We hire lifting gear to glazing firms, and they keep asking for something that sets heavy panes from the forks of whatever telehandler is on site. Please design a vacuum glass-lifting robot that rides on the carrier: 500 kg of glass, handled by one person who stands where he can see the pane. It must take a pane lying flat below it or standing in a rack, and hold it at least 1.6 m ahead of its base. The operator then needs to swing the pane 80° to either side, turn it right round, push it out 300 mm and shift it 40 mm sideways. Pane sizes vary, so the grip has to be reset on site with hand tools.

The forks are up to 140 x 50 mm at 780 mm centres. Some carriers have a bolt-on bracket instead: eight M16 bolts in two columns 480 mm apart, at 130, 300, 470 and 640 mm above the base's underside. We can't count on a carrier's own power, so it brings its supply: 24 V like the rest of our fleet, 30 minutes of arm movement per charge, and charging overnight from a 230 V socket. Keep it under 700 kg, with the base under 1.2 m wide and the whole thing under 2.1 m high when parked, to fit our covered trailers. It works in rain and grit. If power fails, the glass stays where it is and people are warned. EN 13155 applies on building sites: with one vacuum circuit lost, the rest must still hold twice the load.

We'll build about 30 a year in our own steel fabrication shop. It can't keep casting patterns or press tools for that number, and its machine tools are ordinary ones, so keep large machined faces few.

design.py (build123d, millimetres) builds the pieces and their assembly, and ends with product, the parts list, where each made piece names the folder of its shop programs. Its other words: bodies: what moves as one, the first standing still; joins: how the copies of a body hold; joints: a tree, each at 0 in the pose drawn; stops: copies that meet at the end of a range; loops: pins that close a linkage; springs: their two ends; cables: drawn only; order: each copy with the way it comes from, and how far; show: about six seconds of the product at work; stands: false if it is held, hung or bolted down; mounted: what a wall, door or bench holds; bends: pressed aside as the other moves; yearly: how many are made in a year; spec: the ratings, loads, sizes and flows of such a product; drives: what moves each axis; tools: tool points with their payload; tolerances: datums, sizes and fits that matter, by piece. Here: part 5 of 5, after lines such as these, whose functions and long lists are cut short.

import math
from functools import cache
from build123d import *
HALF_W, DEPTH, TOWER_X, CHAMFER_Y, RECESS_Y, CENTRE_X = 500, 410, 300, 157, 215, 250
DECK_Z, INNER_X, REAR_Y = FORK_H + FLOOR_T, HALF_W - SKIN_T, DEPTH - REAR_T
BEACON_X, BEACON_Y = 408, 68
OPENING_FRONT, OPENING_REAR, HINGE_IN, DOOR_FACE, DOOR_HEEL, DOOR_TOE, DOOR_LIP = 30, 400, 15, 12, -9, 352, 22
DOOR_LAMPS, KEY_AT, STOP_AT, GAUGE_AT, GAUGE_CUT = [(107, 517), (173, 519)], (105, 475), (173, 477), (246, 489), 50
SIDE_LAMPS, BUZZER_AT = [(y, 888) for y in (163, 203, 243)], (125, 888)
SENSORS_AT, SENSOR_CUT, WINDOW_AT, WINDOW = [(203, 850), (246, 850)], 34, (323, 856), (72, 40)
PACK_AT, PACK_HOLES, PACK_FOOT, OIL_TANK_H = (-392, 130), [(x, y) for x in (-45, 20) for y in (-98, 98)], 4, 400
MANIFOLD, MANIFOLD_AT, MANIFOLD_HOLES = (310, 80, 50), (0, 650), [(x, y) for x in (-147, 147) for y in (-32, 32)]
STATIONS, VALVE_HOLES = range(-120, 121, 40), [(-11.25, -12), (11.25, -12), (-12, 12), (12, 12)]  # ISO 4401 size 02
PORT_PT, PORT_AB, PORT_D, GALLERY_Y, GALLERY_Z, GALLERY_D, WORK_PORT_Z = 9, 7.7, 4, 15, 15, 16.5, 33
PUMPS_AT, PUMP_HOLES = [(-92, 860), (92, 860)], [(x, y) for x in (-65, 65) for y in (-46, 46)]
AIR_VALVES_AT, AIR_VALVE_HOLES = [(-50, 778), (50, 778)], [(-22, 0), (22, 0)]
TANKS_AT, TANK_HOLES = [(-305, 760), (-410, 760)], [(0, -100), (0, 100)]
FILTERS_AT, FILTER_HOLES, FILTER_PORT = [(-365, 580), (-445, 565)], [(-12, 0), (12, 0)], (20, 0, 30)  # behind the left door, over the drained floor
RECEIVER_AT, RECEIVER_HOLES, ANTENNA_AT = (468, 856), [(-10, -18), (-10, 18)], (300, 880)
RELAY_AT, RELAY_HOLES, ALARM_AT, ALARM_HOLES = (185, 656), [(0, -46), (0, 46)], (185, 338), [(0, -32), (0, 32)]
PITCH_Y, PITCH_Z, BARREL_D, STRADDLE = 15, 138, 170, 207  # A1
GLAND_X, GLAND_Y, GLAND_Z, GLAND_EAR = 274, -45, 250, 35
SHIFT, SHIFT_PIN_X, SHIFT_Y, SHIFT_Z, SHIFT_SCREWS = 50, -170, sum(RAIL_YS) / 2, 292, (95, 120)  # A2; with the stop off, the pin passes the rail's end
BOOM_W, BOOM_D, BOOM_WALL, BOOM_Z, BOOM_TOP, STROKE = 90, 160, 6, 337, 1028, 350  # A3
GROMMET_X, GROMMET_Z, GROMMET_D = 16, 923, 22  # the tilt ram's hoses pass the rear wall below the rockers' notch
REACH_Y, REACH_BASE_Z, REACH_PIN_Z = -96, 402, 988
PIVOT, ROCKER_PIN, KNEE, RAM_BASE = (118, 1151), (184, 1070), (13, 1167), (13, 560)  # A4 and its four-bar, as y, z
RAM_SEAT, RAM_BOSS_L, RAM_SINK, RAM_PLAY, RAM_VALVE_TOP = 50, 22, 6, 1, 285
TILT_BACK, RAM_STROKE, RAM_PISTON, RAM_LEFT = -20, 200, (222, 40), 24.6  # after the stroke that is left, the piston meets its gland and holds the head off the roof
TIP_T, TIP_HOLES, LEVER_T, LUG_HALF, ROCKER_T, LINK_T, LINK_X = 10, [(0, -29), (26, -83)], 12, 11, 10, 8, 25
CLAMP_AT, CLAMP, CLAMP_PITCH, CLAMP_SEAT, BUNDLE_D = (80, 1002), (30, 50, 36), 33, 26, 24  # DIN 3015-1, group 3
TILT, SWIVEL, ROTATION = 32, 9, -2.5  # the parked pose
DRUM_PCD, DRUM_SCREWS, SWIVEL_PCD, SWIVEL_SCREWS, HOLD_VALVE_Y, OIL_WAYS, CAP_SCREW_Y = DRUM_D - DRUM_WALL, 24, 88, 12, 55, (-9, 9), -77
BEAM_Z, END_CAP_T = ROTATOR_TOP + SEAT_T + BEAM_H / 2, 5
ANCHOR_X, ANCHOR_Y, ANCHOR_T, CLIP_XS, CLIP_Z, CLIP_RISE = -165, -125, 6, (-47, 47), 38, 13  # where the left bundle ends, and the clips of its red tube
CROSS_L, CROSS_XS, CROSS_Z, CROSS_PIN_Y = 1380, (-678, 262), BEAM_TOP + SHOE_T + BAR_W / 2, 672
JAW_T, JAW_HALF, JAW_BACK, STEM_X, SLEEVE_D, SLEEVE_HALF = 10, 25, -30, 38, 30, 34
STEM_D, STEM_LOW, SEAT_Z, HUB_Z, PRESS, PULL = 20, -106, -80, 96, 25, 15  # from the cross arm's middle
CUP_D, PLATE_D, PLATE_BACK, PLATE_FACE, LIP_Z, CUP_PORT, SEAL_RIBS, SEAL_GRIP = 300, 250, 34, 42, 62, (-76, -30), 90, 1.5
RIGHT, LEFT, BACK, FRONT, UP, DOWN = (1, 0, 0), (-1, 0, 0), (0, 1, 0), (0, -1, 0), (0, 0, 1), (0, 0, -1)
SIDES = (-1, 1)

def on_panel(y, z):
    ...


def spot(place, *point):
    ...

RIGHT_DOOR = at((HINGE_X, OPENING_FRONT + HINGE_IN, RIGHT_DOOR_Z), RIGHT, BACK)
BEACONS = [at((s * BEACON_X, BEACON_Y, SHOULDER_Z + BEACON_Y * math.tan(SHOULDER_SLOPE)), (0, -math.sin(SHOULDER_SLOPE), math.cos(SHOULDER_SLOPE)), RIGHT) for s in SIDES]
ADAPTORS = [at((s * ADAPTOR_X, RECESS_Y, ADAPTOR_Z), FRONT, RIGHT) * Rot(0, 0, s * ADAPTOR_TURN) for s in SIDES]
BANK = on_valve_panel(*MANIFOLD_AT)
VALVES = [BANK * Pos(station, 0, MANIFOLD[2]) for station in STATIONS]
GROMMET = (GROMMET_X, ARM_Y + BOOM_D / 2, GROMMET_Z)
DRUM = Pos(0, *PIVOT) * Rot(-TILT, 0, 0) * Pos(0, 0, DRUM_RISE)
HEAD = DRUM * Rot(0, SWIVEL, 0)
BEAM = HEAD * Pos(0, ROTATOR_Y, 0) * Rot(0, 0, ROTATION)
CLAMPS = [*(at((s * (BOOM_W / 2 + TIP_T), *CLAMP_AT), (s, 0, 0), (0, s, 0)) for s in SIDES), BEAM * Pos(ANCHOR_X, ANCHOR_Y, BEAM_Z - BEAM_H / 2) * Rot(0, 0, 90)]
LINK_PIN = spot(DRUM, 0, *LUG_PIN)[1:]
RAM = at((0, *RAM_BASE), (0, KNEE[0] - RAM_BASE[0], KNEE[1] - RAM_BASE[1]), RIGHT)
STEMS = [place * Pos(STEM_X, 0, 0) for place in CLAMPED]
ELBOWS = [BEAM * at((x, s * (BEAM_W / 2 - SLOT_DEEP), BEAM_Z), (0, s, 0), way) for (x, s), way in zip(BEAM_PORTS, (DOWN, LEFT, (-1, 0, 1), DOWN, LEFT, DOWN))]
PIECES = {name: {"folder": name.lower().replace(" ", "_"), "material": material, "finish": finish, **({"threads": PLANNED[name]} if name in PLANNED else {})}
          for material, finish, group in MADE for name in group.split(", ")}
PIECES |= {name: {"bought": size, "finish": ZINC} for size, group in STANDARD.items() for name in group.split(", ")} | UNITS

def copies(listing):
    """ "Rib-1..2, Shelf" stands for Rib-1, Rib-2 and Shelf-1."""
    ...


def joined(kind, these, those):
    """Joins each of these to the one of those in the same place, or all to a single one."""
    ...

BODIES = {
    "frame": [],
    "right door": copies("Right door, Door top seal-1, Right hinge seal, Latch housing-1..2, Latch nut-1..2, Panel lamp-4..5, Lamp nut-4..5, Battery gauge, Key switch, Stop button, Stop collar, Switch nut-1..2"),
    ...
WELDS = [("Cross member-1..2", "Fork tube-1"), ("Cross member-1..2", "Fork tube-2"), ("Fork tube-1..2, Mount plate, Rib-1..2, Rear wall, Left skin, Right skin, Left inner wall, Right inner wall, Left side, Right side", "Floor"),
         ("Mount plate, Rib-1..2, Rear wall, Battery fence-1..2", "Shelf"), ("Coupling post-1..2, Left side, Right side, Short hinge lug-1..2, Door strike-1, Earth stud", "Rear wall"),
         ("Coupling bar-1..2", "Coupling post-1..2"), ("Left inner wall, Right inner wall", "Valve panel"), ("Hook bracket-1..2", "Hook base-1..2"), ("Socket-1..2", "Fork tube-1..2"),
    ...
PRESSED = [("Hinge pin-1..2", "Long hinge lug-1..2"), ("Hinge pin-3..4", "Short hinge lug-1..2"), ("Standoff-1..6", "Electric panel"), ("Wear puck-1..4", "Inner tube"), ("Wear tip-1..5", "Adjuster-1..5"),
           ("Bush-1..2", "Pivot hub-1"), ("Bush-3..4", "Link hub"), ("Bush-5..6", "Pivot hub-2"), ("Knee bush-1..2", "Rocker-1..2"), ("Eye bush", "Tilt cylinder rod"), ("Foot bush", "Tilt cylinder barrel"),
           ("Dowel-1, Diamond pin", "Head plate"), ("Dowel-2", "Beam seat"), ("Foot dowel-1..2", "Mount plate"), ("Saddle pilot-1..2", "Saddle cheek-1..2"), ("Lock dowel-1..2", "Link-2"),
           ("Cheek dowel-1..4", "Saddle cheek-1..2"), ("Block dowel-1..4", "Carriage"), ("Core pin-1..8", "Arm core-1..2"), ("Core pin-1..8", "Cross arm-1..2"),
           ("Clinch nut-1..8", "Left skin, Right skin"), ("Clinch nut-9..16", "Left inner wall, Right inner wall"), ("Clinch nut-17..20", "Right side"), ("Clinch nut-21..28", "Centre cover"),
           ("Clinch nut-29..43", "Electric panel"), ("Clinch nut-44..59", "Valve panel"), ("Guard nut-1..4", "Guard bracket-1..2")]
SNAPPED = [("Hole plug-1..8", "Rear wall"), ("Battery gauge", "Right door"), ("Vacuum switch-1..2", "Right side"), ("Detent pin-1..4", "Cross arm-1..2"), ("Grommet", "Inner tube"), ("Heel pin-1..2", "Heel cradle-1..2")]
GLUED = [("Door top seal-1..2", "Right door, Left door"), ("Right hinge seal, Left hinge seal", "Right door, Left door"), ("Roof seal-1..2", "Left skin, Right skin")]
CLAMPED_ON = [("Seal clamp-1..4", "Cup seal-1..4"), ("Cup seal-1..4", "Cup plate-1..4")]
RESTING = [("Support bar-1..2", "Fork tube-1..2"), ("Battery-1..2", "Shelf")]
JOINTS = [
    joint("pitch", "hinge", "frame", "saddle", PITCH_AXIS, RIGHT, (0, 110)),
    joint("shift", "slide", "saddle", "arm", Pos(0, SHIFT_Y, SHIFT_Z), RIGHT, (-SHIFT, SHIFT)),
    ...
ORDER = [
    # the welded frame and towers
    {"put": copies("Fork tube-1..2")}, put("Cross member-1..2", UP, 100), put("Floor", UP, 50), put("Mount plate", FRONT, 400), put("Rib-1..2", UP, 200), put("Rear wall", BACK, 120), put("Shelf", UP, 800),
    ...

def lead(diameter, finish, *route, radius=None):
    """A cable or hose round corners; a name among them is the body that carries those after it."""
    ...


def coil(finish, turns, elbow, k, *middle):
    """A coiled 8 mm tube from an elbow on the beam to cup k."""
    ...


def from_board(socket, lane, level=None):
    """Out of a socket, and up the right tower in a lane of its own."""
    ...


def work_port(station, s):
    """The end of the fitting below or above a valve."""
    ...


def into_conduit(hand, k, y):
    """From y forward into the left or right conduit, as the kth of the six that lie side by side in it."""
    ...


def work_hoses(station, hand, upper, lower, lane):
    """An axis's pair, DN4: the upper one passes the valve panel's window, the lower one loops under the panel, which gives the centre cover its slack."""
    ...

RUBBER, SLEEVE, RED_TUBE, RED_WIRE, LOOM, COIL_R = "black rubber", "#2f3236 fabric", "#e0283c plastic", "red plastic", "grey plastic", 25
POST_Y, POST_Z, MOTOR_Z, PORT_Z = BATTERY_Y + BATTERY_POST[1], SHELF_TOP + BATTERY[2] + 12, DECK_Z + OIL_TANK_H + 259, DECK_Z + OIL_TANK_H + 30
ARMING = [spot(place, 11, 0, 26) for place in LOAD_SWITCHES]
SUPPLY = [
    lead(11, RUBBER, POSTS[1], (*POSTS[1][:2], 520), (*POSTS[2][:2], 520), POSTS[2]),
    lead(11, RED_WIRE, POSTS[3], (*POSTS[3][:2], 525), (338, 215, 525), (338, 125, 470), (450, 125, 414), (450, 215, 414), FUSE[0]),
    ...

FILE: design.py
CONTROL = [
    *[lead(5, LOOM, *(up := from_board(socket, 404 + 5.5 * k, 796 + 5.5 * k)), (335, *up[-1][1:]), (335, 394, up[-1][2]), (x, 394, up[-1][2]), (x, 394, 696), (x, 363, 696))
      for k, (socket, x) in enumerate(zip([*(f"valve {n}" for n in range(1, 7)), "bypass"], (place.position.X for place in VALVES)))],
    *[lead(5, LOOM, *from_board(f"pump {k + 1}", 405 + 6 * k, 930 - 8 * k), (x + 30, 311, 930 - 8 * k), (x + 30, 311, z + 35)) for k, (x, z) in enumerate(PUMPS_AT)],
    *[lead(5, LOOM, *from_board(f"air {k + 1}", 417 + 6 * k, 842 + 6 * k), (260, 378 - 12 * k, 842 + 6 * k), (260, 378 - 12 * k, z), (x, 378 - 12 * k, z), (x, 335, z)) for k, (x, z) in enumerate(AIR_VALVES_AT)],
    lead(5, LOOM, *from_board("release", 456), (456, 342, RECEIVER_AT[1] - 30)),
    lead(4, LOOM, *from_board("alarm", 436, 505), (436, 168, 505), (436, 168, ALARM_AT[1]), spot(on_panel(*ALARM_AT), -17, 0, 28)),
    lead(4, LOOM, ARMING[1], (ARMING[1][0], 346, ARMING[1][2]), (ARMING[0][0] - 8, 346, ARMING[0][2]), (ARMING[0][0] - 8, *ARMING[0][1:])),
    lead(4, LOOM, ARMING[0], (ARMING[0][0], 346, ARMING[0][2]), (-290, 346, 535), (-255, 395, 535), (353, 395, 535), (353, 140, 540), (424, 140, 540), (424, 140, 356), (424, 168, 356), spot(on_panel(*ALARM_AT), -17, 18, 28)),
    lead(4, RUBBER, (ANTENNA_AT[0], DEPTH - 16, ANTENNA_AT[1]), (ANTENNA_AT[0], 370, ANTENNA_AT[1]), (2 * RECEIVER_AT[0] - INNER_X, 370, ANTENNA_AT[1])),
    lead(4, LOOM, *from_board("beacon 1", 404, 932), (-350, 254, 932), (-BEACON_X, 150, 860), spot(BEACONS[0], 0, 0, -60), spot(BEACONS[0], 0, 0, -24)),
    lead(4, LOOM, *from_board("beacon 2", 404, 840), spot(BEACONS[1], 0, 0, -60), spot(BEACONS[1], 0, 0, -24)),
    *[lead(4, LOOM, *from_board(f"switch {k + 1}", 428, z + 8), (428, y, z + 8), (HALF_W - 32, y, z + 8)) for k, (y, z) in enumerate(SENSORS_AT)],
    lead(5, LOOM, *from_board("receiver", 460), (460, 324, RECEIVER_AT[1] - 30)),
    lead(5, LOOM, *from_board("side lamps", 441, 650), (428, 285, 800), (428, 285, 888), (428, SIDE_LAMPS[2][0], 888), (HALF_W - 24, SIDE_LAMPS[2][0], 888)),
    *[lead(4, LOOM, (HALF_W - 24, a, z), (455, a, z), (455, b, z), (HALF_W - 24, b, z)) for (a, z), (b, _) in zip([BUZZER_AT, *SIDE_LAMPS], SIDE_LAMPS)],
    lead(5, LOOM, *from_board("door lamps", 452), (452, 60, 580), "right door", (440, 62, 762), (440, 152, 762), spot(RIGHT_DOOR, DOOR_LAMPS[0][0], 519, DOOR_FACE - 24)),
    *[lead(4, LOOM, "right door", spot(RIGHT_DOOR, *a, DOOR_FACE - 24), spot(RIGHT_DOOR, *a, -48), spot(RIGHT_DOOR, *b, -48), spot(RIGHT_DOOR, *b, DOOR_FACE - depth))
      for a, b, depth in ((*DOOR_LAMPS, 24), (DOOR_LAMPS[1], GAUGE_AT, 40))],
]
OIL = [
    *[lead(10, RUBBER, (x, PACK_AT[1] + 69, PORT_Z), (x, 280, PORT_Z), (x, 280, MANIFOLD_AT[1] + s * GALLERY_Y), spot(BANK, MANIFOLD[0] / 2 + 18, s * GALLERY_Y, GALLERY_Z)) for s, x in ((1, -387), (-1, -357))],
    *[lead(10, RUBBER, work_port(5, s), *start, (x, 210, start[-1][2]), (x, 210, z), (x, 295, z), (s * 15, 295, z), (s * 15, PITCH_Y + 125, z))  # pitch, DN6
      for s, x, z, start in ((-1, -277, 148, [(-80, 298, 545), (-277, 298, 545)]), (1, -293, 130, [(-80, 298, 738), (-215, 302, 700), (-215, 302, 575), (-293, 280, 575)]))],
    *[hose for axis in ((0, 1, 2, 5, 0), (1, 1, 1, 4, 1), (2, 1, 0, 3, 2), (3, -1, 1, 5, 1), (4, -1, 0, 4, 0)) for hose in work_hoses(*axis)],  # swivel, tilt, shift, reach, rotation
]
TANK_TOP = TANKS_AT[0][1] + 157
AIR = [
    # pump to tank, and tank to valve
    lead(8, RUBBER, (-142, 365, 860), (-142, 394, 860), (-215, 394, 860), (-235, 350, 945), (-293, 350, 945), (-293, 350, TANK_TOP)),
    lead(8, RED_TUBE, (42, 365, 860), (42, 394, 860), (-20, 394, 886), (-190, 394, 886), (-225, 368, 946), (-345, 368, 946), (-398, 350, 946), (-398, 350, TANK_TOP)),
    lead(8, RUBBER, (-317, 350, TANK_TOP), (-317, 350, 945), (-317, 284, 942), (-317, 284, 835), (-215, 282, 835), (-215, 282, 736), (-50, 282, 736), (-50, 282, 762)),
    lead(8, RED_TUBE, (-422, 350, TANK_TOP), (-422, 350, 945), (-422, 272, 941), (-422, 272, 850), (-228, 271, 850), (-228, 271, 724), (50, 271, 724), (50, 282, 762)),
    # valve to filter, and filter to the cups
    *[lead(8, finish, *route, (route[-1][0], route[-1][1], z), (-285, 331, z), (x + 10, 331, z), (x + 10, REAR_Y - 46, z)) for finish, (x, z), route in zip((RUBBER, RED_TUBE), FILTERS_AT, (
        [(-82, 282, 778), (-110, 282, 778), (-110, 378, 778), (-235, 378, 778)], [(82, 282, 778), (110, 282, 778), (110, 350, 790), (110, 350, 742), (-212, 350, 742)]))],
    *[lead(8, finish, (x - 10, REAR_Y - 46, z), (x - 10, y, z), (-194, y, z), (-194, y, into_conduit(-1, k, y)[0][2]), *into_conduit(-1, k, y)) for finish, (x, z), y, k in zip((RUBBER, RED_TUBE), FILTERS_AT, (322, 312), (2, 3))],
    # each switch reads its own circuit at the filter, on the cups' side of the valve
    *[lead(4, finish, (x, 381, z + 15), (x, 381, z + 32), (-357, rise, z + 36), (-357, rise, high), (turn_x, rise, high), (turn_x, y, level - 8), (HALF_W - 32, y, level - 8))
      for finish, (x, z), (y, level), rise, high, turn_x in zip((RUBBER, RED_TUBE), FILTERS_AT, SENSORS_AT, (381, 392), (945, 952), (315, 325))],
]
CLAMP_MID, LOWER_D = CLAMP[2] / 2, 26  # six hoses lie in each lower bundle, four in each upper
BUNDLE_X, BUNDLE_END = BOOM_W / 2 + TIP_T + CLAMP_MID, spot(CLAMPS[2], 20, 0, CLAMP_MID)
ARM_HOSES = [
    *[lead(30, "#33363a plastic", spot(place, 0, -32, 32), spot(place, 0, -180, 32), (s * GLAND_X, 150, 420), (s * GLAND_X, 150, 70), "saddle", (s * GLAND_X, GLAND_Y, 70), (s * GLAND_X, GLAND_Y, GLAND_Z - 62), radius=400)
      for s, place in zip(SIDES, ADAPTORS)],
    lead(LOWER_D, SLEEVE, "saddle", (-GLAND_X, GLAND_Y, 300), (-GLAND_X, GLAND_Y, 570), "arm", (-115, -76, 407), (-42, -104, 425), (-31, -132, 500), (-28, -131, 600), radius=400),
    lead(LOWER_D, SLEEVE, "saddle", (GLAND_X, GLAND_Y, 308), (GLAND_X, GLAND_Y, 405), "arm", (130, -110, 362), (42, -101, 423), (31, -132, 500), (28, -131, 600), radius=400),
    lead(BUNDLE_D, SLEEVE, "arm", (-28, -131, 600), (-28, -131, 880), (-28, -131, 925), (-100, -250, 1010), (-110, -170, 1140), "boom", (-BUNDLE_X, 0, 1010), (-BUNDLE_X, 65, 1002), (-BUNDLE_X, 95, 1002), (-BUNDLE_X, 170, 1002), (-150, 163, 1210),
         "head", (-330, 80, 1300), (-375, 25, 1435), (-215, 40, 1478), "beam", spot(CLAMPS[2], -85, 0, CLAMP_MID), spot(CLAMPS[2], -15, 0, CLAMP_MID), BUNDLE_END, radius=400),
    lead(BUNDLE_D, SLEEVE, "arm", (28, -131, 600), (28, -131, 880), (28, -131, 925), (85, -250, 1010), (75, -170, 1140), "boom", (BUNDLE_X, 0, 1010), (BUNDLE_X, 65, 1002), (BUNDLE_X, 95, 1002), (BUNDLE_X, 160, 1002), (140, 190, 1150),
         "drum", spot(DRUM, 130, -52, -25), radius=400),
    *[lead(8, RUBBER, "saddle", (235, -62, 382), (200, SHIFT_Y + s * 8, 370), "arm", (200, SHIFT_Y + s * 8, SHIFT_Z), (135, SHIFT_Y + s * 8, SHIFT_Z), radius=40) for s in SIDES],
    *[lead(8, RUBBER, "arm", (-28, -131, 640), (-28, -131, 610), (s * 6, -133, 575), (s * 6, -133, REACH_BASE_Z + 140)) for s in SIDES],
    lead(22, SLEEVE, "boom", (BUNDLE_X, 95, 1002), (BUNDLE_X, 118, 1002), (100, 185, 1050), (122, 215, 985), (75, 175, 935), (GROMMET_X, 165, GROMMET_Z), (GROMMET_X, GROMMET[1] + 4, GROMMET_Z), radius=400),
    *[lead(8, RUBBER, "boom", (x, GROMMET[1] + 15, GROMMET_Z), (x, RAM_BASE[0] + 46, GROMMET_Z), "tilt barrel", spot(RAM, x, 46, RAM_VALVE_TOP), radius=45) for x in (GROMMET_X - 4, GROMMET_X + 4)],
    *[lead(8, RUBBER, "drum", *[spot(DRUM, *p) for p in ((130 + s * 5, -52, -25), (125 + s * 5, -70, 70), (s * 10 + 15, -50 - s * 8, 105), (s * 10, -25, 85), (s * 10, HOLD_VALVE_Y - 48, 85))], radius=100) for s in SIDES],
    lead(8, RUBBER, "head", (-186, 140, 1232), *[spot(HEAD, *p) for p in ((-160, 200, -60), (-130, 334, -18), (-64, 334, -18))], radius=60),
    lead(8, RUBBER, "head", (-186, 140, 1232), *[spot(HEAD, *p) for p in ((-150, 200, -70), (-110, 375, -40), (110, 375, -40), (110, 334, -18), (64, 334, -18))], radius=60),
    lead(8, RED_TUBE, "beam", BUNDLE_END, *[spot(BEAM, *p) for p in ((ANCHOR_X, -65, 172), (-115, -65, 168), (115, -65, 168), (140, -61, BEAM_Z), (164, -61, BEAM_Z))]),
    lead(8, RUBBER, "beam", BUNDLE_END, *[spot(BEAM, *p) for p in ((ANCHOR_X, -75, 176), (-225, -75, 165), (-270, -55, 122), (-280, 61, 122), (-262, 61, BEAM_Z), (-216, 61, BEAM_Z))], radius=60),
]
COILS = [
    coil(RUBBER, 22, 2, 3, (680, 270, 1320), (630, 200, 1235), (504, 124, 1177), (350, 40, 1320)),
    coil(RED_TUBE, 22, 5, 4, (745, 580, 1075), (676, 637, 998), (520, 732, 876), (300, 830, 950)),
    coil(RED_TUBE, 22, 3, 1, (-810, 660, 1290), (-750, 620, 1175), (-680, 530, 1240), (-660, 460, 1400)),
    coil(RUBBER, 18, 0, 2, (-790, 600, 1250), (-780, 720, 1135), (-760, 900, 1110)),
]
FLOWS = [
    *[{"of": "air", "bar": 0.72, "in": spot(ELBOWS[a], 24, 0, 22), "out": spot(ELBOWS[b], 24, 0, 22), "bore": 4} for a, b in ((0, 1), (3, 4))],
    {"of": "oil", "bar": 210, "in": spot(BANK, MANIFOLD[0] / 2 + 16, GALLERY_Y, GALLERY_Z), "out": spot(BANK, STATIONS[0] + PORT_PT, 0, MANIFOLD[2] - 1), "bore": 3},
]

product = {
    "name": "Vacuum glass lifting robot",
    "yearly": 30,
    "pieces": PIECES,
    "bodies": BODIES,
    "joins": [join for kind, pairs in (("weld", WELDS), ("press", PRESSED), ("snap", SNAPPED), ("glue", GLUED), ("clamp", CLAMPED_ON), ("rests", RESTING)) for pair in pairs for join in joined(kind, *pair)],
    "joints": JOINTS,
    "stops": [{"joint": "tilt", "at": TILT_BACK, "between": copies("Tilt cylinder rod, Tilt cylinder barrel")}],
    "loops": [{"between": ["link", "drum"], "at": [0, *LINK_PIN], "axis": RIGHT}, {"between": ["tilt rod", "link"], "at": [0, *KNEE], "axis": RIGHT}],
    "bends": [["Door top seal-1", "Right side-1"], ["Door top seal-2", "Left side-1"], ["Door top seal-2", "Door keeper-2"]],
    "springs": [{"copy": f"{name} spring-{k + 1}", "from": [f"slider {k + 1}", spot(place, 0, 0, near)], "to": [f"cup {k + 1}", spot(place, 0, 0, far)]}
                for k, place in enumerate(STEMS) for name, near, far in (("Upper", SLEEVE_HALF, HUB_Z), ("Lower", -SLEEVE_HALF, SEAT_Z))],
    "drives": [{"joint": name, "by": copies(by), "rated": rated, "peak": peak, "speed": speed, "brake": True} for name, by, rated, peak, speed in (
        ("pitch", "Pitch actuator housing, Pitch actuator shaft", 13800, 14500, 3),  # piston 150/80, 149 mm for 110 degrees, 71% efficient; at 200 and 210 bar
        ("shift", "Shift cylinder barrel, Shift cylinder rod", 8800, 10000, 30),  # pulling
        ("reach", "Reach cylinder barrel, Reach cylinder rod", 22000, 25000, 30),  # pulling, or pushing against its relief; drawing the rated load in takes up to 15 kN
        ("tilt", "Tilt cylinder barrel, Tilt cylinder rod", 3750, 3950, 5),  # pulling on its 2,827 mm2 rod side at the shortest lever, 66.9 mm; at 200 and 210 bar
        ("swivel", "Swivel actuator housing, Swivel actuator shaft", 2100, 2400, 6),  # piston 110/60, 76 mm for 180 degrees, 71% efficient; the peak at 210 bar
        ("rotation", "Rotator housing, Rotator shaft", 950, 1100, 10))],  # piston 112/50, 59 mm for 360 degrees, likewise
    "tools": [{"on": "Beam-1", "at": spot(BEAM, 0, 0, CROSS_Z + HUB_Z + LIP_Z), "payload_kg": 500}],
    # 230 V: inlet, fused charger; the inlet's earth goes between two nuts on a welded stud, whose land is left bare. 24 V from two 100 Ah batteries; behind the 150 A fuse:
    #   pump motor, 2 kW, 110 A: isolator, contactor, 35 mm2 leads; its return goes to the battery
    #   charger, 15 A: 20 A fuse; control, 12 A at most: 15 A fuse, key switch, controller board
    # On the board, each branch behind a fuse of its own, and each load by a MOSFET with a flyback diode and a keyed socket:
    #   10 A, through the safety relay: 12 valve coils and the bypass (1.2 A), and the contactor's coil (0.5 A); the holding valves then keep the load.
    #     The stop button and the receiver's stop contacts (handset's stop, signal lost) drop the relay in two channels, and the controller reads the rail.
    #     The relay takes 24 V and 0 V from the board's stop socket; the handset's start closes the receiver's start contact, which is wired to the relay's reset.
    #     The 2 air valves (0.4 A, open to the tanks when dead) hang on this rail behind the receiver's own release contact, so neither a stop nor a hung controller can drop the glass
    #   3 A each, live with the key: a vacuum pump (1.8 A) and its switch, for each circuit
    #   1 A: radio receiver; its handset goes with the machine, but isn't drawn. 1 A: 2 beacons, buzzer, lamps, and the failure alarm, which sounds from its own cell if this supply or the controller's pulses stop.
    #     The two load switches, in parallel, arm it: with glass on the cups it sounds whatever the key does, and parked with open cups it is silent and spares its cell
    # Oil, 210 bar: pack, one valve bank, a pair of hoses to each axis. The bypass returns to the tank what the axes don't take, so the pump runs at the load's pressure and not on its relief.
    # Vacuum, 0.72 bar: two circuits, each from two diagonal cups through a beam bore, filter with switch, valve and tank to its pump; a cup pulls with 4.9 kN inside its lip.
    #   Four cups hold an upright 500 kg pane twice over by friction, one circuit only just; where each circuit must hold twice the load (EN 13155, building sites), an upright pane over 250 kg needs a safety sling
    "cables": SUPPLY + CONTROL + OIL + AIR + ARM_HOSES + COILS,
    "stands": False,  # parked, it stands on its fork tubes; at work a carrier holds it by them or by the coupling bars, or it would tip
    "mounted": copies("Fork tube-1..2"),
    "tolerances": {"together": [["Cross arm", "Arm core"]]},  # drilled and reamed in one jig, the core clamped in its tube; they stay a marked pair
    "order": ORDER,
    "show": [{"move": {"tilt": 62, "swivel": -SWIVEL, "rotation": -ROTATION, "pitch": 30}, "seconds": 1.5},
             {"move": {"pitch": 58, "tilt": 64, "reach": STROKE}, "seconds": 1.2},
             {"move": {"pitch": 40, "tilt": 82, "rotation": 90 - ROTATION, "shift": SHIFT}, "seconds": 1.5},
             {"move": {"swivel": 25, "shift": -SHIFT, "reach": 150}, "seconds": 1},
             {"move": {"swivel": -SWIVEL, "rotation": -ROTATION, "shift": 0}, "seconds": 1}],
    "spec": {"grams": 630000, "volts": 24, "flows": FLOWS},
}
